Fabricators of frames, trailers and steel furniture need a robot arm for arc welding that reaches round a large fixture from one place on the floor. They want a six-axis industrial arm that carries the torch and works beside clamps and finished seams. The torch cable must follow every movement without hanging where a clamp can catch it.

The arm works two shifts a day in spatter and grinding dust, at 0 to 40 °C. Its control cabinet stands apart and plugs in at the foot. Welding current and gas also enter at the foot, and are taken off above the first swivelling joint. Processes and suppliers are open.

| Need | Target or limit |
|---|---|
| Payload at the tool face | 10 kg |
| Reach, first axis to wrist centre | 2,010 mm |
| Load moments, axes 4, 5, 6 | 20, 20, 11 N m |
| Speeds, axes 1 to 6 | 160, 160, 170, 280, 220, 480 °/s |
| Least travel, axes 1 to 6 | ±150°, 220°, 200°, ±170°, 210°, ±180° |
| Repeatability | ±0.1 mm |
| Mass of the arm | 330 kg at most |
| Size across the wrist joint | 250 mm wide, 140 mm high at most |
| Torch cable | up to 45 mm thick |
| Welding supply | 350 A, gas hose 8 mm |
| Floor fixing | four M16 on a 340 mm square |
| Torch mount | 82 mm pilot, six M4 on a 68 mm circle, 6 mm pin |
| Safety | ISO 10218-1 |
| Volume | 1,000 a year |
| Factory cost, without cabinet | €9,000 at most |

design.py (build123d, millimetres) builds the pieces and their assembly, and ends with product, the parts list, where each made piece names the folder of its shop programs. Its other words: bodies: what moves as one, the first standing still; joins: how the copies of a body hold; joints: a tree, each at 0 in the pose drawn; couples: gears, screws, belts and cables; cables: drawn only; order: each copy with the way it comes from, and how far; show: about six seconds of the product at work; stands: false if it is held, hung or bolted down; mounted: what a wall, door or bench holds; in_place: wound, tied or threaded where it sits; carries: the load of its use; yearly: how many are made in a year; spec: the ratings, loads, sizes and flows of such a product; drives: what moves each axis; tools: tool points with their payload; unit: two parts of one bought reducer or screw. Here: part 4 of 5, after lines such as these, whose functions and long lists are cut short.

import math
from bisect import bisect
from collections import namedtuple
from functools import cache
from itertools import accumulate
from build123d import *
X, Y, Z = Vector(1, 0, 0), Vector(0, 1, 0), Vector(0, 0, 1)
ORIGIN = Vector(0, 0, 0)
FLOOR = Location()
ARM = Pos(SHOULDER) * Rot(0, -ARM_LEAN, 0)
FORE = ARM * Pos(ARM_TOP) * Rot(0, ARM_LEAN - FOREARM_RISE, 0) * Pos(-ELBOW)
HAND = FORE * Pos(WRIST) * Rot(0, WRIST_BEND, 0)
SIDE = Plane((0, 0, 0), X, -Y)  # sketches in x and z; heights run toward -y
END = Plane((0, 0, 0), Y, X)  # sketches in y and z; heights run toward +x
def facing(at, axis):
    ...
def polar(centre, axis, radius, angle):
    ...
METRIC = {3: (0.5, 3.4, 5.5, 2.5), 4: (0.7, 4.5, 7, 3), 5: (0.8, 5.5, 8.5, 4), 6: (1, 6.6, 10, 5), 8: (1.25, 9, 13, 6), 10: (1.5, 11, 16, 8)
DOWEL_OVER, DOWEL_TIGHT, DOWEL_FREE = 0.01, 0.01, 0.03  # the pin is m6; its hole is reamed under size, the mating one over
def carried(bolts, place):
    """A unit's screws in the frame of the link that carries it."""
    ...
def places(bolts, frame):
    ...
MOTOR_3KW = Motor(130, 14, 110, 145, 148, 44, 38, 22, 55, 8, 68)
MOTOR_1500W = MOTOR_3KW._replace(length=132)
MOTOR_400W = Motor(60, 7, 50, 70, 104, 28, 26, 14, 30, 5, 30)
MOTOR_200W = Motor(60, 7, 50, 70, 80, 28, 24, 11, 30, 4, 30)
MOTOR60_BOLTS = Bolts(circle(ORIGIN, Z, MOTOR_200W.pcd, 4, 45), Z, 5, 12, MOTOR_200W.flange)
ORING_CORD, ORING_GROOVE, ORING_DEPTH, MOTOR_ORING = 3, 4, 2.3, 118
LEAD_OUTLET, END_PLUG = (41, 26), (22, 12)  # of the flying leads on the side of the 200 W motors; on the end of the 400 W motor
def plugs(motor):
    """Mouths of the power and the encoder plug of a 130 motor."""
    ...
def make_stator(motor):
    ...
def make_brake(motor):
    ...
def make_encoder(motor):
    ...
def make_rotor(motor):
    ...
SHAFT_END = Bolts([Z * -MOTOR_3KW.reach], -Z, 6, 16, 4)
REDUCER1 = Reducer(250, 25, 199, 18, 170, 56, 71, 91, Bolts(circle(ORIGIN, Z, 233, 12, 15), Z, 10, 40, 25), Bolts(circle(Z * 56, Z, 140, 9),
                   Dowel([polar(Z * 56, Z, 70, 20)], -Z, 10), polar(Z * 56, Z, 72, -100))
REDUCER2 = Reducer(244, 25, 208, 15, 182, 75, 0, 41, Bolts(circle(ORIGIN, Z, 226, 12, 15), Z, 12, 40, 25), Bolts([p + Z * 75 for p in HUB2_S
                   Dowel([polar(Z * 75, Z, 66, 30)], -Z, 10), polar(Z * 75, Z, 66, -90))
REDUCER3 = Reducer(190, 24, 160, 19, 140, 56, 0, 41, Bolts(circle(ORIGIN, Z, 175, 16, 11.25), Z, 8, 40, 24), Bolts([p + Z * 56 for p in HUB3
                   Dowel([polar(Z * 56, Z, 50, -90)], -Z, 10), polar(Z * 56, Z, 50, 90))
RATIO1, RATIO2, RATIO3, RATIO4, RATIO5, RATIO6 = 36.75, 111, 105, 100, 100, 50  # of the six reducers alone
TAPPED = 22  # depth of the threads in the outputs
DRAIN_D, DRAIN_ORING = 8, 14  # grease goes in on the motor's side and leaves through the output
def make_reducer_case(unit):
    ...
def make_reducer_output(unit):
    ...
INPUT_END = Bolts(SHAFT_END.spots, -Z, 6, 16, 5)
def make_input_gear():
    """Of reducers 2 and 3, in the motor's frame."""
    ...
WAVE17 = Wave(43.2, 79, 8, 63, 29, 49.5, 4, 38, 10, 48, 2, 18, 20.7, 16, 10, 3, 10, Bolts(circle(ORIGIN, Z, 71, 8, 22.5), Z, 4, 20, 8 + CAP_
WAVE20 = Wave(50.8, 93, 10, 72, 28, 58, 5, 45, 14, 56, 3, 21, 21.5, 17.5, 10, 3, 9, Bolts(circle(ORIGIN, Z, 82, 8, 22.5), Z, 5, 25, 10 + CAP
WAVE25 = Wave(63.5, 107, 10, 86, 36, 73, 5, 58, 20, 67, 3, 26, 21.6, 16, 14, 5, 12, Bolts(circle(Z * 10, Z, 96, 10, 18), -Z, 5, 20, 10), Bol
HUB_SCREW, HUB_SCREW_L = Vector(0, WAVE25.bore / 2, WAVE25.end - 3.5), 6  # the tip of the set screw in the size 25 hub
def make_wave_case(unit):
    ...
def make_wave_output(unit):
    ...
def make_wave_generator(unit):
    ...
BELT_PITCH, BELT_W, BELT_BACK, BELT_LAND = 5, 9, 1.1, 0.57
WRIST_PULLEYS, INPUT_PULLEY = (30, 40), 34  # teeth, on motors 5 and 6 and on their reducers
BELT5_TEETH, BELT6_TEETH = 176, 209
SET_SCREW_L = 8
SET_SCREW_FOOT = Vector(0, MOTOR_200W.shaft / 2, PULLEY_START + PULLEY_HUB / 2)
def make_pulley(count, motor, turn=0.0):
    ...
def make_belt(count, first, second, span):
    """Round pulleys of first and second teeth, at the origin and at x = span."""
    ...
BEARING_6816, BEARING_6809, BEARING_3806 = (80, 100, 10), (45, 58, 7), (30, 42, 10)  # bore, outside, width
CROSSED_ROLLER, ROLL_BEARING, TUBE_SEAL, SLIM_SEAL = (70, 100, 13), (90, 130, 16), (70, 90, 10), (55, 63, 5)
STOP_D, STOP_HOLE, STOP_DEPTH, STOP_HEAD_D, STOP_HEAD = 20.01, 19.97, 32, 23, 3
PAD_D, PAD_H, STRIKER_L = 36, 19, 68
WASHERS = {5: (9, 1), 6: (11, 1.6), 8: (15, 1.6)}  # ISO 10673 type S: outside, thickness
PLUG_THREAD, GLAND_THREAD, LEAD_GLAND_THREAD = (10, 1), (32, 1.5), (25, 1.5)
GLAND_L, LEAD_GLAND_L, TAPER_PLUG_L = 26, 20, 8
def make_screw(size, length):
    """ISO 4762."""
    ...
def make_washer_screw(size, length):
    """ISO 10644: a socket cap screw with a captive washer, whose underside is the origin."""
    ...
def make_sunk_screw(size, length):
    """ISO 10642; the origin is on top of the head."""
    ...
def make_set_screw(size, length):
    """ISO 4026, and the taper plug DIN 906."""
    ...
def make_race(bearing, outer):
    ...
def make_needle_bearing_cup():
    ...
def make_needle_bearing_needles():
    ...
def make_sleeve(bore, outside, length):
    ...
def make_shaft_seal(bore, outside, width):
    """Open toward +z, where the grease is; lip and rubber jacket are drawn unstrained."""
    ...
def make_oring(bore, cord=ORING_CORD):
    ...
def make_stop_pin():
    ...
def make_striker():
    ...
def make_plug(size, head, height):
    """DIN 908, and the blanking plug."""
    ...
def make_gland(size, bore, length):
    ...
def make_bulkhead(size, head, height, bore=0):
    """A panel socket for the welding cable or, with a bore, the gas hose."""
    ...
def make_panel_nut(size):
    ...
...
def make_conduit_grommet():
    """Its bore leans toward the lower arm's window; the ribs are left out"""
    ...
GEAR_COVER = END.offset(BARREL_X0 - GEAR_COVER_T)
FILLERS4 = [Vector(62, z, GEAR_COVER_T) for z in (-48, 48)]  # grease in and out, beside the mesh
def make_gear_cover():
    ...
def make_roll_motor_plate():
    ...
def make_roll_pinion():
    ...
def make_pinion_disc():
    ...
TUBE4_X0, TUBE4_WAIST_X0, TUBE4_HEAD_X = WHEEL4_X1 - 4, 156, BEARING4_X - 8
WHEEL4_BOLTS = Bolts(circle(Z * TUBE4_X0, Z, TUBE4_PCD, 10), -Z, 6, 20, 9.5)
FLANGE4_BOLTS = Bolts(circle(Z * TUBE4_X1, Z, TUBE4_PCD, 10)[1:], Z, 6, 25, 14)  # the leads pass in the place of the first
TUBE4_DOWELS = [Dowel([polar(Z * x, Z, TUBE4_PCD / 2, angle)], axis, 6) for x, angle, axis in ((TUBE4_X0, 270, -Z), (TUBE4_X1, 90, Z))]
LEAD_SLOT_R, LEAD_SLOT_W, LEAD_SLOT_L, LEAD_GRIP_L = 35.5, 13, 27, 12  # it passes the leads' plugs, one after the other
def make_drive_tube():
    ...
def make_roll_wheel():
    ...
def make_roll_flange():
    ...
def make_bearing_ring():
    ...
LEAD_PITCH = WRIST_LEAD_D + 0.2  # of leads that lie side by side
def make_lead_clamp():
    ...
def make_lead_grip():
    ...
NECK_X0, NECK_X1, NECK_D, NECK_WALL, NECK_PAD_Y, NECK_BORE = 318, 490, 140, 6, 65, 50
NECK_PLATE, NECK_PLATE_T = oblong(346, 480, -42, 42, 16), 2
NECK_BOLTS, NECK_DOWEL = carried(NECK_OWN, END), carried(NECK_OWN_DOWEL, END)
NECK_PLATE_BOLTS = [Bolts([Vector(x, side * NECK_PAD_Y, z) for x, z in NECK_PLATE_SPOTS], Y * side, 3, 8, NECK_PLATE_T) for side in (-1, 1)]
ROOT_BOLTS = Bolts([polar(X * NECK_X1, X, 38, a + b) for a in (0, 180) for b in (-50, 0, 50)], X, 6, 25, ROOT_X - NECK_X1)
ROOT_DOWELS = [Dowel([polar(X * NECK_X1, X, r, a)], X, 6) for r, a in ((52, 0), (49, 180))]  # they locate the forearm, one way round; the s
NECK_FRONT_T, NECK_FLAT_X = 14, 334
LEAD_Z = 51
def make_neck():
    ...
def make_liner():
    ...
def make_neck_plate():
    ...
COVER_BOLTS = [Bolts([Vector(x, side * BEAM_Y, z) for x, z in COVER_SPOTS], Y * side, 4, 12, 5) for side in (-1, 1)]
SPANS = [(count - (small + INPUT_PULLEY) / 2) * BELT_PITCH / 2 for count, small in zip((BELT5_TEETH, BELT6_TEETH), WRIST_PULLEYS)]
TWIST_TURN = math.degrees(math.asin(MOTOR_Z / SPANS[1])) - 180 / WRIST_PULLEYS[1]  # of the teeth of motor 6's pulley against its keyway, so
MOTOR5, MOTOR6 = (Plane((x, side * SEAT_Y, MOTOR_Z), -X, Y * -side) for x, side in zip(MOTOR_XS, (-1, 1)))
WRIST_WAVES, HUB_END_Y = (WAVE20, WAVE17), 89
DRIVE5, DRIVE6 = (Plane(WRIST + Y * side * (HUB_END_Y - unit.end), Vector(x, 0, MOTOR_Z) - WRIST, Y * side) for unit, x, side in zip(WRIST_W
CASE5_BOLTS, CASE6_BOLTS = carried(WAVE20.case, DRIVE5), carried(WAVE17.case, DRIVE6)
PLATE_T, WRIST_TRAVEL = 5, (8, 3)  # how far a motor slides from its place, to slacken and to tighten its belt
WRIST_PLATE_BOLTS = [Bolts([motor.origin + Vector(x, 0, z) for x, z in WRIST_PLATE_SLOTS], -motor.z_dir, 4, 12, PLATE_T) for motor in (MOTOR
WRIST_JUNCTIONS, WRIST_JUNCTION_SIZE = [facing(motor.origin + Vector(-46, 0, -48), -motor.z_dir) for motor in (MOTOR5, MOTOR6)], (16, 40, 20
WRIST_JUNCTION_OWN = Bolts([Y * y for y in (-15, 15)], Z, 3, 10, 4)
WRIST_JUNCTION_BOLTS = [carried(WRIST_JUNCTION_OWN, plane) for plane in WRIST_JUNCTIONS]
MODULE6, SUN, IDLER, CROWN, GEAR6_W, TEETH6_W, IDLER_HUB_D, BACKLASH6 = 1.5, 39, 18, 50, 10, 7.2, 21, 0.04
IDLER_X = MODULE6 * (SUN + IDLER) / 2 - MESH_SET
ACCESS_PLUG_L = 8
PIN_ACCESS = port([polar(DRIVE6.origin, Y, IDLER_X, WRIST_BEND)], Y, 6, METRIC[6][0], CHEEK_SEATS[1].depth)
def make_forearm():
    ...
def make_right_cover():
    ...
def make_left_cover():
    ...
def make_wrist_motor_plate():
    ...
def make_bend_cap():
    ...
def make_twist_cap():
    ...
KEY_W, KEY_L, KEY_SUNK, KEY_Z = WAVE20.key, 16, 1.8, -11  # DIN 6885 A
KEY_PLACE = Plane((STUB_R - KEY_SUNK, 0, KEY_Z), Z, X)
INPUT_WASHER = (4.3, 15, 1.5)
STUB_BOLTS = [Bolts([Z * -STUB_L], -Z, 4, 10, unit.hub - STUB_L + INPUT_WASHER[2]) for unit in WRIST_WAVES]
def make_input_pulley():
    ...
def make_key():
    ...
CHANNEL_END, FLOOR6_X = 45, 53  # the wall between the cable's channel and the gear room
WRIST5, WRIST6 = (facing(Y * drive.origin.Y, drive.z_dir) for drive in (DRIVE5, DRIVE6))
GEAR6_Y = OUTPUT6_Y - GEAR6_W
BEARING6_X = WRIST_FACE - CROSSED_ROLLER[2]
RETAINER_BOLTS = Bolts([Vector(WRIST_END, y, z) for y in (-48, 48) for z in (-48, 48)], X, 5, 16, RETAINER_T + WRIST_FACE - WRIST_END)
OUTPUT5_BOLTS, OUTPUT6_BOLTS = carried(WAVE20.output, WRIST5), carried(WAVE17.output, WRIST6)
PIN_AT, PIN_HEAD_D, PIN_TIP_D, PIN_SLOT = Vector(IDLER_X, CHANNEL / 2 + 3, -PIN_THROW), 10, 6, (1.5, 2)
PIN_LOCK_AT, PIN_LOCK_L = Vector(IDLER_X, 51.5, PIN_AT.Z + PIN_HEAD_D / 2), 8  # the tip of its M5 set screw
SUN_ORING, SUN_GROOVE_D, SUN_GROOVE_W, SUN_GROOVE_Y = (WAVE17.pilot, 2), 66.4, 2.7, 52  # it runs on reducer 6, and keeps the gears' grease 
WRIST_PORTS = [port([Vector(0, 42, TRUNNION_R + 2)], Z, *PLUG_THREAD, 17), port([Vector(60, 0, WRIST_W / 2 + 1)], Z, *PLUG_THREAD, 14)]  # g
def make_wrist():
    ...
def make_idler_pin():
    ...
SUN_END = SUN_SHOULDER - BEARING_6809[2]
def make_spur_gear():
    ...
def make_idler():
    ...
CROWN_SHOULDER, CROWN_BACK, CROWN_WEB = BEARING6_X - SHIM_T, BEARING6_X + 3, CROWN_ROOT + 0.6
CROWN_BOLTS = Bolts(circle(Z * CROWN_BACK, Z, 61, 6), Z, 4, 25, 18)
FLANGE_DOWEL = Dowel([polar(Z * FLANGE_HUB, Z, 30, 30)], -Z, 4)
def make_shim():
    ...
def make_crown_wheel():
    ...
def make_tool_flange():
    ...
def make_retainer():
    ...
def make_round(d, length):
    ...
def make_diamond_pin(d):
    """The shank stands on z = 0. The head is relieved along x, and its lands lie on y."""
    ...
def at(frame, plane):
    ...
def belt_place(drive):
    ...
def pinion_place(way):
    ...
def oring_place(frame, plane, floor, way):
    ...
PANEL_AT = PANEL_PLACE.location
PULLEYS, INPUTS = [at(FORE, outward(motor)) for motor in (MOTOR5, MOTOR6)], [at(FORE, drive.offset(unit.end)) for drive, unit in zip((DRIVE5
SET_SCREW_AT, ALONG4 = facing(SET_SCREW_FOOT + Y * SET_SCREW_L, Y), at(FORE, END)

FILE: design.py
SCREWS = {  # pattern, frame
    "Carrier screw": (CARRIER1_BOLTS, FLOOR), "Tube screw": (TUBE_BOLTS, FLOOR), "Panel screw": (PANEL_BOLTS, FLOOR), "Socket screw": (SOCKET_BOLTS, PANEL_AT), "Earth screw": (EARTH_BOLT, PANEL_AT),
    "Board screw": (BOARD_BOLTS, PANEL_AT), "Swivel case screw": (CASE1_BOLTS, FLOOR), "Swivel motor screw": (MOTOR1_BOLTS, FLOOR),
    "Pinion screw": (carried(SHAFT_END, MOTOR1), FLOOR), "Turret junction screw": (JUNCTION_BOLTS, FLOOR), "Top cover screw": (TOP_BOLTS, FLOOR), "Side cover screw": (SIDE_BOLTS, FLOOR),
    "Shoulder case screw": (CASE2_BOLTS, FLOOR), "Shoulder motor screw": (MOTOR2_BOLTS, FLOOR), "Shoulder gear screw": (carried(INPUT_END, MOTOR2), FLOOR), "Shoulder hub screw": (HUB2_BOLTS, ARM),
    "Lower clamp screw": (CLAMP_BOLTS[0], ARM), "Upper clamp screw": (CLAMP_BOLTS[1], ARM), "Elbow hub screw": (HUB3_BOLTS, ARM),
    "Elbow case screw": (CASE3_BOLTS, FORE), "Elbow motor screw": (MOTOR3_BOLTS, FORE), "Elbow gear screw": (carried(INPUT_END, MOTOR3), FORE), "Roll case screw": (CASE4_BOLTS, FORE),
    "Roll motor screw": (carried(MOTOR60_BOLTS, MOTOR4), FORE), "Roll plate screw": (ROLL_PLATE_BOLTS, FORE), "Gear cover screw": (GEAR_COVER_BOLTS, FORE), "Roll pinion screw": (carried(WAVE25.output, OUTPUT4), FORE),
    "Roll wheel screw": (WHEEL4_BOLTS, ALONG4), "Roll flange screw": (FLANGE4_BOLTS, ALONG4), "Bearing ring screw": (RING4_BOLTS, FORE), "Bend input screw": (STUB_BOLTS[0], INPUTS[0]), "Twist input screw": (STUB_BOLTS[1], INPUTS[1]),
    "Elbow junction screw": (ELBOW_JUNCTION_BOLTS, FORE), "Cable cover screw": (CAP_BOLTS, FORE), "Neck screw": (NECK_BOLTS, FORE),
    "Right neck plate screw": (NECK_PLATE_BOLTS[0], FORE), "Left neck plate screw": (NECK_PLATE_BOLTS[1], FORE), "Root screw": (ROOT_BOLTS, FORE),
    "Bend case screw": (CASE5_BOLTS, FORE), "Twist case screw": (CASE6_BOLTS, FORE), "Bend motor screw": (carried(MOTOR60_BOLTS, MOTOR5), FORE), "Twist motor screw": (carried(MOTOR60_BOLTS, MOTOR6), FORE),
    "Bend plate screw": (WRIST_PLATE_BOLTS[0], FORE), "Twist plate screw": (WRIST_PLATE_BOLTS[1], FORE), "Right cover screw": (COVER_BOLTS[0], FORE), "Left cover screw": (COVER_BOLTS[1], FORE),
    "Harness clamp screw": (HARNESS_BOLTS, PANEL_AT), "Hatch screw": (HATCH_BOLTS, PANEL_AT), "Entry frame screw": (ENTRY_BOLTS, Pos(Z * DECK_Z)), "Spout screw": (SPOUT_BOLT, FORE),
    "Lead clamp screw": (LEAD_CLAMP_BOLTS, FORE), "Bend junction screw": (WRIST_JUNCTION_BOLTS[0], FORE), "Twist junction screw": (WRIST_JUNCTION_BOLTS[1], FORE),
    "Wrist screw": (OUTPUT5_BOLTS, HAND), "Spur gear screw": (OUTPUT6_BOLTS, HAND), "Retainer screw": (RETAINER_BOLTS, HAND), "Crown screw": (carried(CROWN_BOLTS, END), HAND),
}
STOPS = [at(frame, facing(p, holes.axis)) for frame, holes in ((FLOOR, STOP1_HOLE), (FLOOR, STOP2_HOLES), (FORE, STOP3_HOLES)) for p in holes.spots]
STRIKERS = [at(frame, facing(hole.spots[0], hole.axis).offset(1 - hole.depth)) for frame, hole in ((FLOOR, STRIKER1_HOLE), (ARM, STRIKER3_HOLE))]
GREASE_PLUGS = [*((FLOOR, p, Z) for p in FILLERS1), (FLOOR, FILLER2, Y), (ARM, DRAIN2, -Y), *((FORE, p, Y) for p in FILLERS3.spots), (ARM, DRAIN3, -Y), *((at(FORE, GEAR_COVER), p - Z * GEAR_COVER_T, -Z) for p in FILLERS4)]
OUTLET_PLUG, *TAPER_PLUGS = [at(frame, facing(hole.spots[0], hole.axis).offset(-3)) for frame, hole in ((FLOOR, DRAIN1_PORT), *((HAND, hole) for hole in WRIST_PORTS))]
DRAIN_ORINGS = [oring_place(frame * plane.location, facing(unit.drain, Z), 0, -1) for frame, plane, unit in ((ARM, HUB2, REDUCER2), (FLOOR, DRIVE1, REDUCER1), (ARM, HUB3, REDUCER3))]
DOWELS = {  # dowel, frame, the piece that it is pressed into
    "Hub dowel": [(CARRIER1_DOWEL, FLOOR, "Base"), *((dowel, ARM, "Lower arm") for dowel in ARM_DOWELS)],
    "Neck dowel": [(dowel, FORE, "Neck") for dowel in (NECK_DOWEL, *ROOT_DOWELS)],
    "Tube dowel": [(dowel, ALONG4, "Drive tube") for dowel in TUBE4_DOWELS],
    "Cover dowel": [(dowel, FORE, "Elbow housing") for dowel in GEAR_COVER_DOWELS],
    "Wrist dowel": [(carried(FLANGE_DOWEL, END), HAND, "Tool flange")],
}
HUB_PINS = [at(frame, plane) * Plane(p + Z * unit.dowel.d, Vector(p.X, p.Y), -Z).location for frame, plane, unit in ((FLOOR, DRIVE1, REDUCER1), (ARM, HUB2, REDUCER2), (ARM, HUB3, REDUCER3)) for p in unit.dowel.spots]
WASHER_SCREWS = {"Neck screw": 8.8, "Root screw": 8.8, "Wrist screw": 10.9}  # their heads bear on cast aluminium; class
SUNK_SCREWS = ("Retainer screw",)
CLAMPS = [facing((0, inside, z), Y) for _, inside, z in CLAMP_SEATS]


def screws(name):
    bolts, frame = SCREWS[name]
    screw = (make_washer_screw if name in WASHER_SCREWS else make_sunk_screw if name in SUNK_SCREWS else make_screw)(bolts.size, bolts.length)
    return [place * screw for place in places(bolts, frame)]


def dowels(name):
    d = DOWELS[name][0][0].d
    pin = make_round(d + DOWEL_OVER, 2 * d)
    return [at(frame, facing(dowel.spots[0], dowel.axis).offset(-d)) * pin for dowel, frame, _ in DOWELS[name]]


if __name__ == "__main__":
    main_stator, main_rotor, main_brake, main_encoder = make_stator(MOTOR_3KW), make_rotor(MOTOR_3KW), make_brake(MOTOR_3KW), make_encoder(MOTOR_3KW)
    wrist_stator, wrist_rotor, wrist_brake, wrist_encoder = make_stator(MOTOR_200W), make_rotor(MOTOR_200W), make_brake(MOTOR_200W), make_encoder(MOTOR_200W)
    input_gear, input_pulley, key, post, slim_seal = make_input_gear(), make_input_pulley(), make_key(), make_clamp_post(), make_shaft_seal(*SLIM_SEAL)
    outer_3806, inner_3806 = make_race(BEARING_3806, True), make_race(BEARING_3806, False)
    pad, pin, striker, hub_pin = make_sleeve(STOP_D - 0.4, PAD_D, PAD_H), make_stop_pin(), make_striker(), make_diamond_pin(REDUCER1.dowel.d)
    grease_plug, taper_plug, clamp, set_screw = make_plug(PLUG_THREAD[0], 14, 3), make_set_screw(PLUG_THREAD[0], TAPER_PLUG_L), make_conduit_clamp(), make_set_screw(4, SET_SCREW_L)
    bush, eye, drain_oring, wrist_junction = make_tube_bush(), make_eye_bolt(), make_oring(DRAIN_ORING), make_junction(WRIST_JUNCTION_SIZE, WRIST_JUNCTION_OWN, Plane.XY)
    wrist_plate, neck_plate, motor_oring = make_wrist_motor_plate(), make_neck_plate(), make_oring(MOTOR_ORING)
    weld_socket, gas_socket, weld_nut, gas_nut = make_bulkhead(WELD_THREAD, 32, 26), make_bulkhead(GAS_THREAD, 22, 28, GAS_BORE), make_panel_nut(WELD_THREAD), make_panel_nut(GAS_THREAD)
    outer_6816, inner_6816, standoff, washer = make_race(BEARING_6816, True), make_race(BEARING_6816, False), make_sleeve(3, STANDOFF_D, STANDOFF_L), make_sleeve(*INPUT_WASHER)
    assembly = Compound(children=[
        FLOOR * make_base(),  # Base-1
        Pos(Z * HUB1_Z) * make_cable_tube(),  # Cable tube-1
        Pos(Z * (HUB1_Z + TUBE_GROOVE_Z + TUBE_GROOVE_W / 2)) * make_oring(*TUBE_ORING),  # Tube O-ring-1
        *[at(FLOOR, facing(Z * z, axis)) * bush for z, axis in ((HUB1_Z - TUBE_FLANGE, -Z), (TUBE_TOP, Z))],  # Tube bush
        PANEL_AT * make_connector_plate(),  # Connector plate-1
        *[at(PANEL_AT, facing(p + Z * POST_L, -Z)) * post for p in HARNESS_BOLTS.spots],  # Clamp post
        PANEL_AT * make_harness_clamp(),  # Harness clamp-1
        PANEL_AT * Pos(POWER_SOCKET.at) * make_socket(POWER_SOCKET),  # Power socket-1
        PANEL_AT * Pos(SIGNAL_SOCKET.at) * make_socket(SIGNAL_SOCKET),  # Harness socket-1
        PANEL_AT * Pos(WELD_INLET) * weld_socket,  # Welding socket-1
        at(PANEL_AT, facing(WELD_INLET - Z * PANEL_T, -Z)) * weld_nut,  # Welding socket nut-1
        PANEL_AT * Pos(GAS_INLET) * gas_socket,  # Gas coupling-1
        at(PANEL_AT, facing(GAS_INLET - Z * PANEL_T, -Z)) * gas_nut,  # Gas coupling nut-1
        PANEL_AT * Pos(EARTH) * make_sleeve(5.3, 10, EARTH_BOLT.grip),  # Earth washer-1
        PANEL_AT * Pos(HATCH_AT) * make_battery_hatch(),  # Battery hatch-1
        *[at(PANEL_AT, facing(HATCH_AT + p, -Z)) * standoff for p in STANDOFF_HOLES.spots],  # Standoff
        at(PANEL_AT, BOARD) * make_battery_board(),  # Battery board-1
        at(FLOOR, DRIVE1) * make_reducer_output(REDUCER1),  # Swivel reducer carrier-1
        at(FLOOR, DRIVE1) * make_reducer_case(REDUCER1),  # Swivel reducer case-1
        oring_place(FLOOR, DRIVE1, -REDUCER1.spigot, 1) * make_oring(REDUCER1.oring),  # Swivel O-ring-1
        Rot(0, 0, MOTOR1_ANGLE + 180 / GEAR1) * make_centre_gear(),  # Centre gear-1
        Pos(Z * GEAR_ROOM_Z) * outer_6816,  # Large bearing outer ring-1
        Pos(Z * GEAR_ROOM_Z) * inner_6816,  # Large bearing inner ring-1
        at(FLOOR, facing(Z * SEAL_Z, -Z)) * make_shaft_seal(*TUBE_SEAL),  # Tube seal-1
        FLOOR * make_turret(),  # Turret-1
        *[at(FLOOR, motor) * main_stator for motor in (MOTOR1, MOTOR2)],  # Main motor stator
        *[at(FLOOR, motor) * main_rotor for motor in (MOTOR1, MOTOR2)],  # Main motor rotor
        *[at(FLOOR, motor) * main_brake for motor in (MOTOR1, MOTOR2)],  # Main motor brake
        *[at(FLOOR, motor) * main_encoder for motor in (MOTOR1, MOTOR2)],  # Main motor encoder
        oring_place(FLOOR, MOTOR1, 0, 1) * motor_oring,  # Motor O-ring-1
        at(FLOOR, MOTOR1) * make_pinion(),  # Pinion-1
        at(FLOOR, MOTOR1.offset(PINION1_Z - END_WASHER_T)) * make_sleeve(6.4, END_WASHER_D, END_WASHER_T),  # End washer-1
        Pos(JUNCTION_AT) * make_junction(JUNCTION_SIZE, JUNCTION_BOLTS, facing(JUNCTION_AT, Z)),  # Turret junction-1
        Pos(Z * DECK_Z) * make_top_cover(),  # Top cover-1
        Pos(Z * DECK_Z) * make_entry_frame(),  # Entry frame-1
        at(FLOOR, SIDE.offset(-SIDE_Y)) * make_side_cover(),  # Side cover-1
        at(FLOOR, facing(WELD_OUTLET, -Y)) * weld_socket,  # Welding socket-2
        at(FLOOR, facing(WELD_OUTLET + Y * COVER_T, Y)) * weld_nut,  # Welding socket nut-2
        at(FLOOR, facing(GAS_OUTLET, -Y)) * gas_socket,  # Gas coupling-2
        at(FLOOR, facing(GAS_OUTLET + Y * COVER_T, Y)) * gas_nut,  # Gas coupling nut-2
        at(FLOOR, facing(CONDUIT_PORT, -X)) * make_gland(GLAND_THREAD[0], 24, GLAND_L),  # Conduit gland-1
        at(FLOOR, facing(SPARE_PORT, X)) * make_plug(GLAND_THREAD[0], 37, 8),  # Blanking plug-1
        *[Pos(p) * eye for p in EYES],  # Eye bolt
        at(FLOOR, DRIVE2) * make_reducer_case(REDUCER2),  # Shoulder reducer case-1
        at(ARM, HUB2) * make_reducer_output(REDUCER2),  # Shoulder reducer output-1
        *[place * drain_oring for place in DRAIN_ORINGS],  # Drain O-ring
        oring_place(FLOOR, DRIVE2, -REDUCER2.spigot, 1) * make_oring(REDUCER2.oring),  # Shoulder O-ring-1
        oring_place(FLOOR, MOTOR2, 0, 1) * motor_oring,  # Motor O-ring-2
        at(FLOOR, MOTOR2) * input_gear,  # Shoulder input gear-1
        ARM * make_lower_arm(),  # Lower arm-1
        *[at(ARM, plane) * clamp for plane in CLAMPS],  # Conduit clamp
        at(ARM, HUB3) * make_reducer_output(REDUCER3),  # Elbow reducer output-1
        at(FORE, DRIVE3) * make_reducer_case(REDUCER3),  # Elbow reducer case-1
        oring_place(FORE, DRIVE3, -REDUCER3.spigot, 1) * make_oring(REDUCER3.oring),  # Elbow O-ring-1
        FORE * make_elbow(),  # Elbow housing-1
        at(FORE, MOTOR3) * make_stator(MOTOR_1500W),  # Elbow motor stator-1
        at(FORE, MOTOR3) * make_rotor(MOTOR_1500W),  # Elbow motor rotor-1
        at(FORE, MOTOR3) * make_brake(MOTOR_1500W),  # Elbow motor brake-1
        at(FORE, MOTOR3) * make_encoder(MOTOR_1500W),  # Elbow motor encoder-1
        oring_place(FORE, MOTOR3, 0, 1) * motor_oring,  # Motor O-ring-3
        at(FORE, MOTOR3) * input_gear,  # Elbow input gear-1
        at(FORE, DRIVE4) * make_wave_case(WAVE25),  # Roll reducer case-1
        at(FORE, OUTPUT4) * make_wave_output(WAVE25),  # Roll reducer output-1
        at(FORE, MOTOR4.offset(DRIVE4.origin.X - MOTOR4.origin.X)) * make_wave_generator(WAVE25),  # Roll reducer input-1
        FORE * facing(DRIVE4.origin + X * HUB_SCREW.Z + Y * (HUB_SCREW.Y + HUB_SCREW_L), Y).location * make_set_screw(4, HUB_SCREW_L),  # Hub set screw-1
        pinion_place(1) * make_roll_pinion(),  # Roll pinion-1
        pinion_place(-1) * make_pinion_disc(),  # Pinion disc-1
        ALONG4 * make_roll_wheel(),  # Roll wheel-1
        ALONG4 * make_drive_tube(),  # Drive tube-1
        at(FORE, END.offset(BULKHEAD_X)) * outer_6816,  # Large bearing outer ring-2
        at(FORE, END.offset(BULKHEAD_X)) * inner_6816,  # Large bearing inner ring-2
        at(FORE, END.offset(BEARING4_X)) * make_race(ROLL_BEARING, True),  # Roll bearing outer ring-1
        at(FORE, END.offset(BEARING4_X)) * make_race(ROLL_BEARING, False),  # Roll bearing inner ring-1
        ALONG4 * make_roll_flange(),  # Roll flange-1
        ALONG4 * make_bearing_ring(),  # Bearing ring-1
        at(FORE, MOTOR4) * make_stator(MOTOR_400W),  # Roll motor stator-1
        at(FORE, MOTOR4) * make_rotor(MOTOR_400W),  # Roll motor rotor-1
        at(FORE, MOTOR4) * make_brake(MOTOR_400W),  # Roll motor brake-1
        at(FORE, MOTOR4) * make_encoder(MOTOR_400W),  # Roll motor encoder-1
        at(FORE, MOTOR4) * make_roll_motor_plate(),  # Roll motor plate-1
        at(FORE, GEAR_COVER) * make_gear_cover(),  # Gear cover-1
        at(FORE, END.offset(BARREL_X0 - SLIM_SEAL[2])) * slim_seal,  # Roll seal-1
        at(FORE, LEAD_CLAMP) * make_lead_clamp(),  # Lead clamp-1
        at(FORE, ELBOW_JUNCTION) * make_junction(ELBOW_JUNCTION_SIZE, ELBOW_JUNCTION_BOLTS, ELBOW_JUNCTION),  # Elbow junction-1
        FORE * make_cable_cover(),  # Cable cover-1
        FORE * make_conduit_grommet(),  # Conduit grommet-1
        at(FORE, facing(LEAD_PORT, Y)) * make_gland(LEAD_GLAND_THREAD[0], 20, LEAD_GLAND_L),  # Lead gland-1
        FORE * make_neck(),  # Neck-1
        ALONG4 * make_liner(),  # Liner-1
        at(FORE, END.offset(TUBE4_HEAD_X)) * make_lead_grip(),  # Lead grip-1
        *[at(FORE, SIDE.offset(h)) * neck_plate for h in (NECK_PAD_Y, -NECK_PAD_Y - NECK_PLATE_T)],  # Neck plate
        FORE * make_forearm(),  # Forearm-1
        FORE * make_right_cover(),  # Right cover-1
        FORE * make_left_cover(),  # Left cover-1
        *[at(FORE, motor) * wrist_stator for motor in (MOTOR5, MOTOR6)],  # Wrist motor stator
        *[at(FORE, motor) * wrist_rotor for motor in (MOTOR5, MOTOR6)],  # Wrist motor rotor
        *[at(FORE, motor) * wrist_brake for motor in (MOTOR5, MOTOR6)],  # Wrist motor brake
        *[at(FORE, motor) * wrist_encoder for motor in (MOTOR5, MOTOR6)],  # Wrist motor encoder
        *[at(FORE, Plane(origin, X, -Y)) * wrist_plate for origin in (MOTOR5.origin, MOTOR6.origin + Y * PLATE_T)],  # Wrist motor plate
        *[at(FORE, plane) * wrist_junction for plane in WRIST_JUNCTIONS],  # Wrist junction
        PULLEYS[0] * make_pulley(WRIST_PULLEYS[0], MOTOR_200W),  # Bend pulley-1
        PULLEYS[1] * make_pulley(WRIST_PULLEYS[1], MOTOR_200W, TWIST_TURN),  # Twist pulley-1
        *[at(place, SET_SCREW_AT) * set_screw for place in PULLEYS],  # Set screw
        at(FORE, belt_place(DRIVE5)) * make_belt(BELT5_TEETH, INPUT_PULLEY, WRIST_PULLEYS[0], SPANS[0]),  # Bend belt-1
        at(FORE, belt_place(DRIVE6)) * make_belt(BELT6_TEETH, INPUT_PULLEY, WRIST_PULLEYS[1], SPANS[1]),  # Twist belt-1
        *[place * input_pulley for place in INPUTS],  # Input pulley
        *[at(place, KEY_PLACE) * key for place in INPUTS],  # Input key
        *[place * Pos(Z * (-unit.hub - INPUT_WASHER[2])) * washer for place, unit in zip(INPUTS, WRIST_WAVES)],  # Input washer
        *[place * outer_3806 for place in INPUTS],  # Input bearing outer ring
        *[place * inner_3806 for place in INPUTS],  # Input bearing inner ring
        at(FORE, DRIVE5) * make_bend_cap(),  # Bend cap-1
        at(FORE, DRIVE5) * make_wave_case(WAVE20),  # Bend reducer case-1
        at(FORE, DRIVE5) * make_wave_generator(WAVE20),  # Bend reducer input-1
        at(HAND, WRIST5) * make_wave_output(WAVE20),  # Bend reducer output-1
        at(FORE, DRIVE6) * make_twist_cap(),  # Twist cap-1
        at(FORE, DRIVE6) * make_wave_case(WAVE17),  # Twist reducer case-1
        at(FORE, DRIVE6) * make_wave_generator(WAVE17),  # Twist reducer input-1
        at(HAND, WRIST6) * make_wave_output(WAVE17),  # Twist reducer output-1
        at(FORE, facing(PIN_ACCESS.spots[0], Y).offset(-2)) * make_set_screw(PIN_ACCESS.size, ACCESS_PLUG_L),  # Access plug-1
        at(HAND, WRIST6.offset(SUN_END)) * make_race(BEARING_6809, True),  # Wrist bearing outer ring-1
        at(HAND, WRIST6.offset(SUN_END)) * make_race(BEARING_6809, False),  # Wrist bearing inner ring-1
        HAND * make_wrist(),  # Wrist housing-1
        at(HAND, facing(Y * (SUN_GROOVE_Y + SUN_GROOVE_W / 2), Y)) * make_oring(*SUN_ORING),  # Wrist O-ring-1
        at(HAND, WRIST6) * make_spur_gear(),  # Spur gear-1
        at(HAND, facing((IDLER_X, GEAR6_Y, 0), Y)) * Rot(0, 0, 180 / IDLER) * make_idler(),  # Idler-1
        at(HAND, facing((IDLER_X, GEAR6_Y, 0), Y)) * make_needle_bearing_cup(),  # Needle bearing cup-1
        at(HAND, facing((IDLER_X, GEAR6_Y, 0), Y)) * make_needle_bearing_needles(),  # Needle bearing needles-1
        at(HAND, facing(PIN_AT, Y)) * make_idler_pin(),  # Idler pin-1
        HAND * Pos(PIN_LOCK_AT + Z * PIN_LOCK_L) * make_set_screw(5, PIN_LOCK_L),  # Pin lock screw-1
        at(HAND, END.offset(FLOOR6_X - SLIM_SEAL[2])) * slim_seal,  # Wrist seal-1
        at(HAND, END) * make_crown_wheel(),  # Crown wheel-1
        at(HAND, END.offset(CROWN_SHOULDER)) * make_shim(),  # Shim-1
        at(HAND, END.offset(BEARING6_X)) * make_race(CROSSED_ROLLER, True),  # Flange bearing outer ring-1
        at(HAND, END.offset(BEARING6_X)) * make_race(CROSSED_ROLLER, False),  # Flange bearing inner ring-1
        at(HAND, END) * make_tool_flange(),  # Tool flange-1
        at(HAND, END) * make_retainer(),  # Retainer-1
        *[place * pin for place in STOPS],  # Stop pin
        *[place * pad for place in STOPS],  # Stop pad
        *[place * striker for place in STRIKERS],  # Striker
        at(FLOOR, facing(DRAIN_PORT, X)) * grease_plug,  # Drain plug-1
        *[at(frame, facing(p, axis)) * grease_plug for frame, p, axis in GREASE_PLUGS],  # Grease plug
        OUTLET_PLUG * make_set_screw(DRAIN1_THREAD[0], TAPER_PLUG_L),  # Outlet plug-1
        *[place * taper_plug for place in TAPER_PLUGS],  # Taper plug
        *[place * hub_pin for place in HUB_PINS],  # Hub dowel
        *dowels("Neck dowel"),  # Neck dowel
        *dowels("Tube dowel"),  # Tube dowel
        *dowels("Cover dowel"),  # Cover dowel
        *dowels("Wrist dowel"),  # Wrist dowel
        *screws("Carrier screw"),  # Carrier screw
        *screws("Tube screw"),  # Tube screw
        *screws("Panel screw"),  # Panel screw
        *screws("Socket screw"),  # Socket screw
        *screws("Earth screw"),  # Earth screw
        *screws("Board screw"),  # Board screw
        *screws("Swivel case screw"),  # Swivel case screw
        *screws("Swivel motor screw"),  # Swivel motor screw
        *screws("Pinion screw"),  # Pinion screw
        *screws("Turret junction screw"),  # Turret junction screw
        *screws("Top cover screw"),  # Top cover screw
        *screws("Side cover screw"),  # Side cover screw
        *screws("Shoulder case screw"),  # Shoulder case screw
        *screws("Shoulder motor screw"),  # Shoulder motor screw
        *screws("Shoulder gear screw"),  # Shoulder gear screw
        *screws("Shoulder hub screw"),  # Shoulder hub screw
        *screws("Lower clamp screw"),  # Lower clamp screw
        *screws("Upper clamp screw"),  # Upper clamp screw
        *screws("Elbow hub screw"),  # Elbow hub screw
        *screws("Elbow case screw"),  # Elbow case screw
        *screws("Elbow motor screw"),  # Elbow motor screw
        *screws("Elbow gear screw"),  # Elbow gear screw
        *screws("Roll case screw"),  # Roll case screw
        *screws("Roll motor screw"),  # Roll motor screw
        *screws("Roll plate screw"),  # Roll plate screw
        *screws("Gear cover screw"),  # Gear cover screw
        *screws("Roll pinion screw"),  # Roll pinion screw
        *screws("Roll wheel screw"),  # Roll wheel screw
        *screws("Roll flange screw"),  # Roll flange screw
        *screws("Bearing ring screw"),  # Bearing ring screw
        *screws("Bend input screw"),  # Bend input screw
        *screws("Twist input screw"),  # Twist input screw
        *screws("Elbow junction screw"),  # Elbow junction screw
        *screws("Cable cover screw"),  # Cable cover screw
        *screws("Neck screw"),  # Neck screw
        *screws("Right neck plate screw"),  # Right neck plate screw
        *screws("Left neck plate screw"),  # Left neck plate screw
        *screws("Root screw"),  # Root screw
        *screws("Bend case screw"),  # Bend case screw
        *screws("Twist case screw"),  # Twist case screw
        *screws("Bend motor screw"),  # Bend motor screw
        *screws("Twist motor screw"),  # Twist motor screw

        *screws("Bend plate screw"),  # Bend plate screw
        *screws("Twist plate screw"),  # Twist plate screw
        *screws("Right cover screw"),  # Right cover screw
        *screws("Left cover screw"),  # Left cover screw
        *screws("Wrist screw"),  # Wrist screw
        *screws("Spur gear screw"),  # Spur gear screw
        *screws("Retainer screw"),  # Retainer screw
        *screws("Crown screw"),  # Crown screw
        *screws("Harness clamp screw"),  # Harness clamp screw
        *screws("Hatch screw"),  # Hatch screw
        *screws("Entry frame screw"),  # Entry frame screw
        *screws("Spout screw"),  # Spout screw
        *screws("Lead clamp screw"),  # Lead clamp screw
        *screws("Bend junction screw"),  # Bend junction screw
        *screws("Twist junction screw"),  # Twist junction screw
    ])


# ---------------------------------------------------------------- the product
def point(frame, *p):
    return [round(v, 3) for v in (frame * Pos(Vector(*p))).position]


def way(frame, *v):
    return [round(v, 6) for v in (frame * Pos(Vector(*v).normalized())).position - frame.position]


def copies(*names):
    """A screw's name stands for all its copies, any other name without a number for the first."""
    return [copy for name in names for copy in ([f"{name}-{k + 1}" for k in range(len(SCREWS[name][0].spots))] if name in SCREWS else [name if name[-1].isdigit() or name[0] == "@" else f"{name}-1"])]


def thread(male, size, start, axis, length, pitch=None):
    return {"male": male, "d": size, "pitch": pitch or METRIC[size][0], "from": list(start), "to": list(start - axis * length)}


def females(bolts, depth):
    return [thread(False, bolts.size, p, bolts.axis, depth) for p in bolts.spots]


def made(name, material, finish):
    return {name: {"folder": name.lower().replace(" ", "_"), "material": material, "finish": finish}}


def bought(name, what, material, finish, grams, threads=()):
    return {name: {"bought": what, "material": material, "finish": finish, "grams": grams, **({"threads": list(threads)} if threads else {})}}


def unit(what, material, finish, *parts):
    return {name: entry for part in parts for name, entry in bought(part[0], what, material, finish, *part[1:]).items()}


def servo(name, what, stator, rotor, brake, encoder, threads=()):
    what = f"AC servo motor {what}, with shaft seal, 24 V brake, PTC thermal protector and 17-bit absolute encoder"
    return (unit(what, "steel", MOTOR_GREY, (f"{name} stator", stator), (f"{name} brake", brake)) | bought(f"{name} rotor", what, "steel", "bright steel", rotor, threads)
            | bought(f"{name} encoder", what, "aluminium", MOTOR_GREY, encoder))


def fixed(motor, k=1):
    return [f"{motor} motor {part}-{k}" for part in ("stator", "brake", "encoder")]


def put_motor(motor, k=1):
    return {"put": [*fixed(motor, k), f"{motor} motor rotor-{k}"]}


def put(names, frame=None, direction=None, travel=0):
    return {"put": copies(*names.split(", ")), **({"from": way(frame, direction), "travel": travel} if travel else {})}


def drive(name, travel=0):
    bolts, frame = SCREWS[name]
    return put(name, frame, bolts.axis, travel or bolts.length + 15)


def group(name, *steps):
    return {"group": name, "steps": list(steps)}


def put_along(name, frame, *moves):
    return {"put": copies(name), "path": [list(Vector(point(frame, move)) - Vector(point(frame, ORIGIN))) for move in moves]}


def pulley_steps(k):
    return put(f"{('Bend', 'Twist')[k - 1]} pulley", PULLEYS[k - 1], Z, 40), put(f"Set screw-{k}", PULLEYS[k - 1], Y, 25)


def input_group(name, k):
    """A wrist reducer's cap, with its pulley and wave generator."""
    place = INPUTS[k - 1]
    return group(f"{name.lower()} input", put(f"Input pulley-{k}"), put(f"Input key-{k}", place, X, 10), put(f"Input bearing outer ring-{k}, Input bearing inner ring-{k}", place, -Z, 40), put(f"{name} cap", place, -Z, 45),
                 put(f"{name} reducer input", place, -Z, 30), put(f"Input washer-{k}", place, -Z, 10), drive(f"{name} input screw"))


def stop_steps(k):
    return group(f"stop {k}", put(f"Stop pin-{k}"), put(f"Stop pad-{k}", STOPS[k - 1], -Z, 45)), put(f"@stop {k}", STOPS[k - 1], Z, 100)


def dowel_step(name, k):
    dowel, frame, _ = DOWELS[name][k - 1]
    return put(f"{name}-{k}", frame, dowel.axis, 5 * dowel.d)


def hinge(name, on, moves, frame, origin, axis, span=None):
    return {"name": name, "type": "hinge", "on": on, "moves": moves, "at": point(frame, origin), "axis": way(frame, axis), **({"range": span} if span else {})}


FRAMES = {"base": FLOOR, "turret": FLOOR, "lower arm": ARM, "elbow": FORE, "forearm": FORE}


def cable(d, *stations, finish="black rubber"):
    return {"d": d, "finish": finish, "through": [[link, point(FRAMES[link], p), way(FRAMES[link], heading)] for link, p, heading in stations]}


def arch(link, a, b, out):
    """The crown of a half circle from a to b."""
    return link, (a + b) / 2 + out * (b - a).length / 2, b - a


def trunk(k, start, radius, rise, *rest, **words):
    """From the connector plate through the harness clamp, up the cable tube, over in an arch and down through the turret's entry frame."""
    (x, y), d, base_y, turret_y = TRUNKS[k]
    foot, a, b = HUB1_Z - TUBE_FLANGE - BUSH_LIP, Vector(x, y, ENTRY_TOP + rise), Vector(ENTRY_X, turret_y, ENTRY_TOP + rise)
    clamp = Vector(BOX_X + POST_L, base_y, HARNESS_Z)
    chord = (clamp - start).normalized()
    return cable(d, ("base", start, X), ("base", (start + clamp) / 2, chord * 2 * chord.X - X), ("base", clamp, X), ("base", clamp + X * HARNESS_CLAMP_T, X),
                 ("base", (x - radius, y, foot - radius), X), ("base", polar((x - radius, y, foot), Y, radius, 45), X + Z), ("base", (x, y, foot), Z),
                 ("turret", a, Z), arch("turret", a, b, Z), ("turret", b, -Z), ("turret", (ENTRY_X, turret_y, DECK_Z), -Z), *rest, **words)


def behind(place, depth):
    """Where a part on the connector plate ends inside the base."""
    return PANEL_PLACE.from_local_coords(place - Z * depth)


def motor_lead(k, bow, plane):
    y, d = MOTOR_LEADS[k]
    return cable(d, ("turret", (ENTRY_X, y, JUNCTION_TOP), Z), ("turret", (ENTRY_X, y, ENTRY_TOP), Z), ("turret", *bow), plug_mouth("turret", plane, MOTOR_3KW, k % 2))


def plug_mouth(link, plane, motor, k):
    return link, plane.from_local_coords(plugs(motor)[k]), -plane.x_dir


def junction_mouth(k, x, spread):
    return "forearm", WRIST_JUNCTIONS[k].origin + WRIST_JUNCTIONS[k].z_dir * (WRIST_JUNCTION_SIZE[2] / 2 + 1.1 * spread) + Vector(x, 0, WRIST_JUNCTION_SIZE[1] / 2), -Z


def wrist_lead(k, j, *rest):
    """Lead j of wrist motor k: from the elbow's junction through the clamp, round the coil, and through flange, neck and root to its plug block.
    rest: places and headings of the pair in the motors' room, and the way in which it lies side by side."""
    u, v = LEAD_PITCH * (0.5 - k), LEAD_PITCH * (j - 0.5)
    row, mouth, clamp = 2 * u + v, ELBOW_JUNCTION.origin - Y * ELBOW_JUNCTION_SIZE[2], LEAD_CLAMP.origin - Y * ELBOW_JUNCTION_SIZE[2]
    across, offset = (clamp - mouth).normalized(), Vector(u, 0, v)
    a, b = mouth + offset - across * 2 * offset.dot(across), clamp + offset
    coil = [("elbow" if 2 * q < COIL_QUARTERS else "forearm", polar(X * (COIL_X + u + COIL_PITCH * q / 4), X, COIL_R + v, 90 - 90 * q), polar(X * COIL_PITCH / (2 * math.pi), X, COIL_R, -90 * q)) for q in range(COIL_QUARTERS)]
    turn = "forearm", polar(X * (TUBE4_HEAD_X - 30 + 1.3 * u + 0.4 * v), X, COIL_R - 5 + 0.8 * v, 32 + row), polar(X * 0.45, X, 1, -65)
    wind = "forearm", polar(X * (NECK_X0 + NECK_X1) / 2, X, 44, 45) + polar(X * -0.7 * row, X, 1.1 * row, 135), polar(X * 1.5, X, 1, 122)
    return cable(WRIST_LEAD_D, ("elbow", a, -Y), arch("elbow", a, b, -Y), ("elbow", b, Y), ("elbow", LEAD_CLAMP.origin + offset, Y), *coil, turn,
                 *(("forearm", (x, LEAD_SLOT_R, row), X) for x in (TUBE4_HEAD_X, NECK_FLAT_X + 4)), wind, *(("forearm", (x, -row, LEAD_Z), X) for x in (NECK_X1 - NECK_FRONT_T, NECK_X1 + 40)),
                 *(("forearm", Vector(p) + Vector(side).normalized() * v, heading) for p, heading, side in rest), junction_mouth(k, -4, v))


def flying_lead(k, j):
    motor, v = (MOTOR5, MOTOR6)[k], LEAD_PITCH * (j - 0.5)
    a, (_, b, _) = motor.origin + motor.z_dir * (LEAD_OUTLET[1] - 10) + Vector(4 - LEAD_OUTLET[0], 0, 1.1 * v), junction_mouth(k, 4, v)
    return cable(WRIST_LEAD_D, ("forearm", a, -motor.z_dir), ("forearm", (a + b) * 0.3 + Vector((a.X + b.X) / 2, b.Y, a.Z) * 0.4, b - a), ("forearm", b, -Z))


BLUE, NAVY, DARK, MOTOR_GREY = "#3f6ab0 paint", "#2f3f63 paint", "#46464a paint", "#3a383c paint"
IRON, CAST_ALLOY, GEAR_STEEL, SHEET = "ductile iron", "aluminium A356", "case-hardening steel 16MnCr5", "steel DC01"  # elbow, neck, forearm and wrist are in temper T6
# No quench follows the cutting of the gears of axis 4, so their teeth run true. They bear 350 MPa at the wrist's rated load, in 42CrMo4 as sold.
# Those of axis 6 bear 690. They are cut soft and case hardened, and their seats are ground; the flanks are not ground after the quench
TOUGH_STEEL, BAR_ALLOY = "alloy steel 42CrMo4", "aluminium 6061-T6"
JUNCTION_TOP, ENTRY_TOP = JUNCTION_AT.Z + JUNCTION_SIZE[2], DECK_Z + COVER_T + ENTRY_H
SHAFT_THREAD = females(SHAFT_END, 16)

product = {
    "name": "Six-axis hollow-wrist welding robot arm, 10 kg, 2010 mm",
    "yearly": 1000,
    "pieces": {
        **made("Base", IRON, BLUE), **made("Turret", IRON, BLUE), **made("Lower arm", IRON, BLUE),
        **made("Elbow housing", CAST_ALLOY, BLUE), **made("Cable cover", CAST_ALLOY, BLUE), **made("Neck", CAST_ALLOY, NAVY), **made("Forearm", CAST_ALLOY, BLUE),
        **made("Right cover", CAST_ALLOY, BLUE), **made("Left cover", CAST_ALLOY, BLUE), **made("Wrist housing", CAST_ALLOY, BLUE),
        **made("Connector plate", "mild steel S235", "zinc steel"), **made("Top cover", SHEET, DARK), **made("Side cover", SHEET, DARK), **made("Neck plate", "aluminium 5052-H32", DARK),
        **made("Gear cover", "aluminium 5052-H32", BLUE), **made("Roll motor plate", "mild steel S235", "blackened steel"), **made("Wrist motor plate", "mild steel S235", "zinc steel"),
        **made("Cable tube", "steel C45", "blackened steel"), **made("Drive tube", BAR_ALLOY, "aluminium"), **made("Liner", "acetal (POM)", "black plastic"),
        **made("Pinion", GEAR_STEEL, "steel"), **made("Spur gear", GEAR_STEEL, "steel"), **made("Idler", GEAR_STEEL, "steel"), **made("Crown wheel", GEAR_STEEL, "steel"),
        **made("Stop pin", TOUGH_STEEL, "blackened steel"), **made("Striker", TOUGH_STEEL, "blackened steel"), **made("Idler pin", "bearing steel 100Cr6", "ground steel"),
        **made("Battery hatch", SHEET, DARK), **made("Bearing ring", BAR_ALLOY, BLUE),
        **made("Tool flange", "steel C45", "nickel"), **made("Retainer", "steel C45", "nickel"), **made("Shim", "stainless steel 304", "stainless steel"), **made("Battery board", "FR4", "green plastic"),
        **made("Roll pinion", TOUGH_STEEL, "steel"), **made("Pinion disc", TOUGH_STEEL, "steel"), **made("Roll wheel", TOUGH_STEEL, "steel"), **made("Roll flange", "steel C45", "blackened steel"),
        **made("Bend cap", BAR_ALLOY, "aluminium"), **made("Twist cap", BAR_ALLOY, "aluminium"), **made("Input pulley", BAR_ALLOY, "aluminium"),
        **servo("Main motor", "3 kW, 11.5 N m, 3000 rpm at most, 130 flange", 5700, 2500, 1700, 300, SHAFT_THREAD), **servo("Elbow motor", "1.5 kW, 4.8 N m, 3000 rpm, 130 flange", 3500, 2100, 1300, 300, SHAFT_THREAD),
        **servo("Roll motor", "400 W, 1.27 N m, 6000 rpm at most, 60 flange", 830, 380, 380, 110), **servo("Wrist motor", "200 W, 0.64 N m, 6000 rpm at most, 60 flange, power and encoder flying leads with keyed plugs", 600, 220, 350, 100),
        **unit(f"hollow cycloidal reducer 100C, {RATIO1} to 1, 980 N m, with centre gear", "alloy steel", "bright steel",
               ("Swivel reducer case", 7500), ("Swivel reducer carrier", 12000, females(REDUCER1.output, TAPPED)), ("Centre gear", 3900)),
        **unit(f"cycloidal reducer 110E, {RATIO2} to 1, 1078 N m", "alloy steel", "bright steel",
               ("Shoulder reducer case", 6200), ("Shoulder reducer output", 11200, females(REDUCER2.output, TAPPED)), ("Shoulder input gear", 380)),
        **unit(f"cycloidal reducer 40E, {RATIO3} to 1, 412 N m", "alloy steel", "bright steel",
               ("Elbow reducer case", 3700), ("Elbow reducer output", 5600, females(REDUCER3.output, TAPPED)), ("Elbow input gear", 380)),
        **unit(f"strain wave reducer, housed high-torque unit 25 (CSG-25-2UH), 107 x 52, {RATIO4} to 1, 87 N m, 204 N m peak", "alloy steel", "bright steel",
               ("Roll reducer case", 1015), ("Roll reducer output", 295, females(WAVE25.output, WAVE25.tapped)), ("Roll reducer input", 190, [thread(False, 4, HUB_SCREW, -Y, HUB_SCREW_L)])),
        **unit(f"strain wave reducer, housed unit 20 (CSF-20-2UH), 93 x 45.5, {RATIO5} to 1, 40 N m, 82 N m peak", "alloy steel", "bright steel",
               ("Bend reducer case", 695), ("Bend reducer output", 160, females(WAVE20.output, WAVE20.tapped)), ("Bend reducer input", 125)),
        **unit(f"strain wave reducer, housed high-torque unit 17 (CSG-17-2UH), 79 x 45, {RATIO6} to 1, 21 N m, 44 N m peak", "alloy steel", "bright steel",
               ("Twist reducer case", 475), ("Twist reducer output", 125, females(WAVE17.output, WAVE17.tapped)), ("Twist reducer input", 80)),
        **unit("thin section bearing 80 x 100 x 10, radial, sealed, C3", "bearing steel", "ground steel", ("Large bearing outer ring", 80), ("Large bearing inner ring", 70)),
        **unit("thin section bearing 45 x 58 x 7, radial, sealed", "bearing steel", "ground steel", ("Wrist bearing outer ring", 22), ("Wrist bearing inner ring", 18)),
        **unit("double row angular contact bearing 3806, 30 x 42 x 10, sealed", "bearing steel", "ground steel", ("Input bearing outer ring", 19), ("Input bearing inner ring", 15)),
        **unit("crossed roller bearing 90 x 130 x 16, sealed, 31.4 kN", "bearing steel", "ground steel", ("Roll bearing outer ring", 420), ("Roll bearing inner ring", 330)),
        **unit("crossed roller bearing 70 x 100 x 13, sealed, 27.7 kN", "bearing steel", "ground steel", ("Flange bearing outer ring", 200), ("Flange bearing inner ring", 150)),
        **unit("drawn cup needle bearing HK0810, 8 x 12 x 10", "bearing steel", "bright steel", ("Needle bearing cup", 1.65), ("Needle bearing needles", 1.35)),
        **{name: {"bought": f"hardened dowel pin ISO 8734 {d} x {2 * d}", "material": "bearing steel", "finish": "ground steel", "grams": round(d**3 * 0.0123, 1)} for name in DOWELS if name != "Hub dowel" for d in [DOWELS[name][0][0].d]},
        **bought("Hub dowel", "hardened diamond locating pin without shoulder, shank 10 m6 x 10, head 10 g6 x 10", "bearing steel", "ground steel", 10),
        **bought("Tube seal", "rotary shaft seal 70 x 90 x 10, type A, nbr", "rubber NBR", "black rubber", 55),
        **bought("Wrist seal", "slim rotary shaft seal 55 x 63 x 5, nbr", "rubber NBR", "black rubber", 6), **bought("Roll seal", "slim rotary shaft seal 55 x 63 x 5, nbr", "rubber NBR", "black rubber", 6),
        **bought("Conduit grommet", "split ribbed holder 40 x 16 for 28 mm corrugated conduit", "PA6", "black plastic", 11),
        **bought("Lead grip", "split strain relief grommet 27 x 13 x 12 for four 6 mm leads, nbr", "rubber NBR", "black rubber", 4),
        **bought("Lead clamp", "split cable clamp block for four 6 mm leads", "PA6", "black plastic", 18),
        **bought("Tube bush", "push-in edge protection bush for a 62 bore, 57 inside", "PA6", "black plastic", 13),
        **{f"{name} O-ring": {"bought": f"ORING {bore}x{ORING_CORD}", "material": "rubber NBR"}
           for name, bore in (("Swivel", REDUCER1.oring), ("Shoulder", REDUCER2.oring), ("Elbow", REDUCER3.oring), ("Motor", MOTOR_ORING), ("Drain", DRAIN_ORING))},
        **{name: {"bought": f"ORING {bore}x{cord}", "material": "rubber NBR"} for name, (bore, cord) in (("Tube O-ring", TUBE_ORING), ("Wrist O-ring", SUN_ORING))},
        **bought("Bend pulley", f"timing pulley HTD 5M, {WRIST_PULLEYS[0]} teeth, 9 mm belt, bore 11, keyway", "aluminium 6061", "aluminium", 70, [thread(False, 4, SET_SCREW_FOOT, -Y, 13.5)]),
        **bought("Twist pulley", f"timing pulley HTD 5M, {WRIST_PULLEYS[1]} teeth, 9 mm belt, bore 11, keyway", "aluminium 6061", "aluminium", 137, [thread(False, 4, SET_SCREW_FOOT, -Y, 21.5)]),
        **bought("Input key", f"parallel key DIN6885 A {KEY_W} x {KEY_W} x {KEY_L}, steel C45", "steel C45", "bright steel", 1.1),
        **{name: {"bought": f"timing belt HTD 5M, 9 wide, endless, {count * BELT_PITCH} long", "material": "rubber", "finish": "black rubber", "grams": count // 6}
           for name, count in (("Bend belt", BELT5_TEETH), ("Twist belt", BELT6_TEETH))},
        **bought("Stop pad", "polyurethane bush 20 x 36 x 19, 90 Shore A", "TPU", "black rubber", 16),
        **bought("Taper plug", "taper screw plug DIN 906 M10x1", "steel", "zinc steel", 4, [thread(True, 10, ORIGIN, Z, TAPER_PLUG_L, PLUG_THREAD[1])]),
        **bought("Outlet plug", "taper screw plug DIN 906 M14x1.5", "steel", "zinc steel", 7, [thread(True, DRAIN1_THREAD[0], ORIGIN, Z, TAPER_PLUG_L, DRAIN1_THREAD[1])]),
        **unit("screw plug M10x1 with captive seal, ISO 9974-4", "steel", "zinc steel", *((name, 7, [thread(True, 10, ORIGIN, Z, 8, PLUG_THREAD[1])]) for name in ("Grease plug", "Drain plug"))),
        **bought("Blanking plug", "blanking plug M32x1.5", "PA6", "black plastic", 12, [thread(True, 32, ORIGIN, Z, 8, GLAND_THREAD[1])]),
        **bought("Conduit gland", "conduit gland M32x1.5 for 28 mm conduit", "PA6", "black plastic", 24, [thread(True, 32, ORIGIN, Z, 8, GLAND_THREAD[1])]),
        **bought("Lead gland", "cable gland M25x1.5, insert for three leads", "PA6", "black plastic", 15, [thread(True, 25, ORIGIN, Z, 8, LEAD_GLAND_THREAD[1])]),
        **bought("Conduit clamp", "ribbed clamp for 28 mm corrugated conduit, M5 inserts", "PA6", "black plastic", 28, females(CLAMP_OWN, 8)),
        **bought("Eye bolt", "eye bolt DIN580 M12, 340 kg", "steel", "zinc steel", 170, [thread(True, 12, ORIGIN, Z, 20.5)]),
        **bought("Power socket", "heavy-duty modular panel connector size 24B, keyed, 500 V: 6 contacts 70 A, 3 contacts 40 A, 34 contacts 10 A and earth", "aluminium", "grey paint", 380),
        **bought("Harness socket", "heavy-duty panel connector size 16B, keyed, 40 contacts and earth, 250 V 10 A", "aluminium", "grey paint", 220),
        **bought("Welding socket", "welding cable panel socket 35-50, 350 A, insulated", "brass", "nickel", 110, [thread(True, WELD_THREAD, ORIGIN, Z, 16, 1.5)]),
        **bought("Welding socket nut", "panel nut M20x1.5", "brass", "nickel", 11, [thread(False, WELD_THREAD, ORIGIN, -Z, 5, 1.5)]),
        **bought("Gas coupling", "bulkhead gas coupling for 8 mm hose", "brass", "nickel", 55, [thread(True, GAS_THREAD, ORIGIN, Z, 16, 1)]),
        **bought("Gas coupling nut", "panel nut M14x1", "brass", "nickel", 6, [thread(False, GAS_THREAD, ORIGIN, -Z, 5, 1)]),
        **bought("Turret junction", "block of sealed keyed plug connectors, IP67, 500 V: 2 motors 60 A, 1 motor 40 A, 3 motors 10 A, 6 encoders", "PA6 V0", "black plastic", 300),
        **bought("Elbow junction", "block of keyed plug connectors, 500 V: 1 motor 40 A, 3 motors 10 A, 4 encoders", "PA6 V0", "black plastic", 60),
        **bought("Wrist junction", "block of two keyed plug connectors, 8 poles 250 V 5 A and 6 poles screened", "PA6 V0", "black plastic", 10),
        **bought("Entry frame", "split cable entry frame with strain relief inserts for eight lines, IP65", "PA6 V0", "black plastic", 110),
        **bought("Input washer", "large washer 4.3 x 15 x 1.5", "steel", "zinc steel", 2),
        **bought("Clamp post", f"male-female hexagon standoff M6 x {POST_L} + {POST_STUD}, {POST_AF} across flats, steel", "steel", "zinc steel", 54,
                 [thread(True, 6, ORIGIN, Z, POST_STUD), thread(False, 6, Z * POST_L, Z, POST_THREAD)]),
        **bought("Harness clamp", "split cable clamp block with rubber inserts for four lines", "PA6", "black plastic", 110),
        **bought("End washer", "large washer 6.4 x 30 x 3", "steel", "zinc steel", 16),
        "Earth washer": {"bought": "ISO7089 M5"}, "Standoff": {"bought": "STANDOFF M3x12"},
        **{name: {"bought": f"ISO4026 M{size}x{length}", "finish": "blackened steel"}
           for name, size, length in (("Set screw", 4, SET_SCREW_L), ("Hub set screw", 4, HUB_SCREW_L), ("Pin lock screw", 5, PIN_LOCK_L), ("Access plug", PIN_ACCESS.size, ACCESS_PLUG_L))},
        **{name: {"bought": f"{'ISO10642' if name in SUNK_SCREWS else 'ISO4762'} M{bolts.size}x{bolts.length}", "finish": "blackened steel"} for name, (bolts, _) in SCREWS.items() if name not in WASHER_SCREWS},
        **{name: {"bought": f"socket cap screw with captive washer, ISO 10644, M{bolts.size}x{bolts.length}, {WASHER_SCREWS[name]}", "material": "steel", "finish": "blackened steel",
                  "threads": [thread(True, bolts.size, ORIGIN, Z, bolts.length - WASHERS[bolts.size][1])]} for name, (bolts, _) in SCREWS.items() if name in WASHER_SCREWS},
    },
    "bodies": {
        "base": copies("Base"),
        "turret": copies("Turret", "Swivel reducer case", "Swivel O-ring", "Large bearing outer ring-1", "Tube seal", "Striker-1", *fixed("Main", 1), *fixed("Main", 2), "Motor O-ring-1", "Motor O-ring-2", "Turret junction", "Top cover",
                         "Side cover", "Welding socket-2", "Welding socket nut-2", "Gas coupling-2", "Gas coupling nut-2", "Conduit gland", "Blanking plug", "Eye bolt-1", "Eye bolt-2", "Shoulder reducer case", "Shoulder O-ring",
                         "Stop pin-2", "Stop pin-3", "Stop pad-2", "Stop pad-3", "Grease plug-1", "Grease plug-2", "Grease plug-3", "Drain plug", "Swivel case screw", "Swivel motor screw", "Turret junction screw", "Top cover screw",
                         "Side cover screw", "Shoulder case screw", "Shoulder motor screw", "Entry frame", "Entry frame screw"),
        "centre gear": copies("Centre gear", "Large bearing inner ring-1"),
        "swivel rotor": copies("Main motor rotor-1", "Pinion", "End washer", "Pinion screw"),
        "shoulder rotor": copies("Main motor rotor-2", "Shoulder input gear", "Shoulder gear screw"),
        "lower arm": copies("Lower arm", "Shoulder reducer output", "Elbow reducer output", "Conduit clamp-1", "Conduit clamp-2", "Striker-2", "Drain O-ring", "Grease plug-4", "Shoulder hub screw", "Elbow hub screw",
                            "Lower clamp screw", "Upper clamp screw", "Drain O-ring-3", "Grease plug-7", "Hub dowel-2", "Hub dowel-3"),
        "elbow": copies("Elbow housing", "Elbow reducer case", "Elbow O-ring", *fixed("Elbow"), "Motor O-ring-3", "Roll reducer case", "Large bearing outer ring-2", "Roll bearing outer ring", "Bearing ring", *fixed("Roll"),
                        "Roll motor plate", "Gear cover", "Roll seal", "Elbow junction", "Cable cover", "Conduit grommet", "Lead gland", "Lead clamp", "Stop pin-4", "Stop pin-5", "Stop pad-4", "Stop pad-5",
                        "Grease plug-5", "Grease plug-6", "Grease plug-8", "Grease plug-9", "Cover dowel-1", "Cover dowel-2", "Elbow case screw", "Elbow motor screw", "Roll case screw", "Bearing ring screw",
                        "Roll motor screw", "Roll plate screw", "Gear cover screw", "Elbow junction screw", "Cable cover screw", "Lead clamp screw", "Spout screw"),
        "elbow rotor": copies("Elbow motor rotor", "Elbow input gear", "Elbow gear screw"),
        "roll rotor": copies("Roll motor rotor", "Roll reducer input", "Hub set screw"),
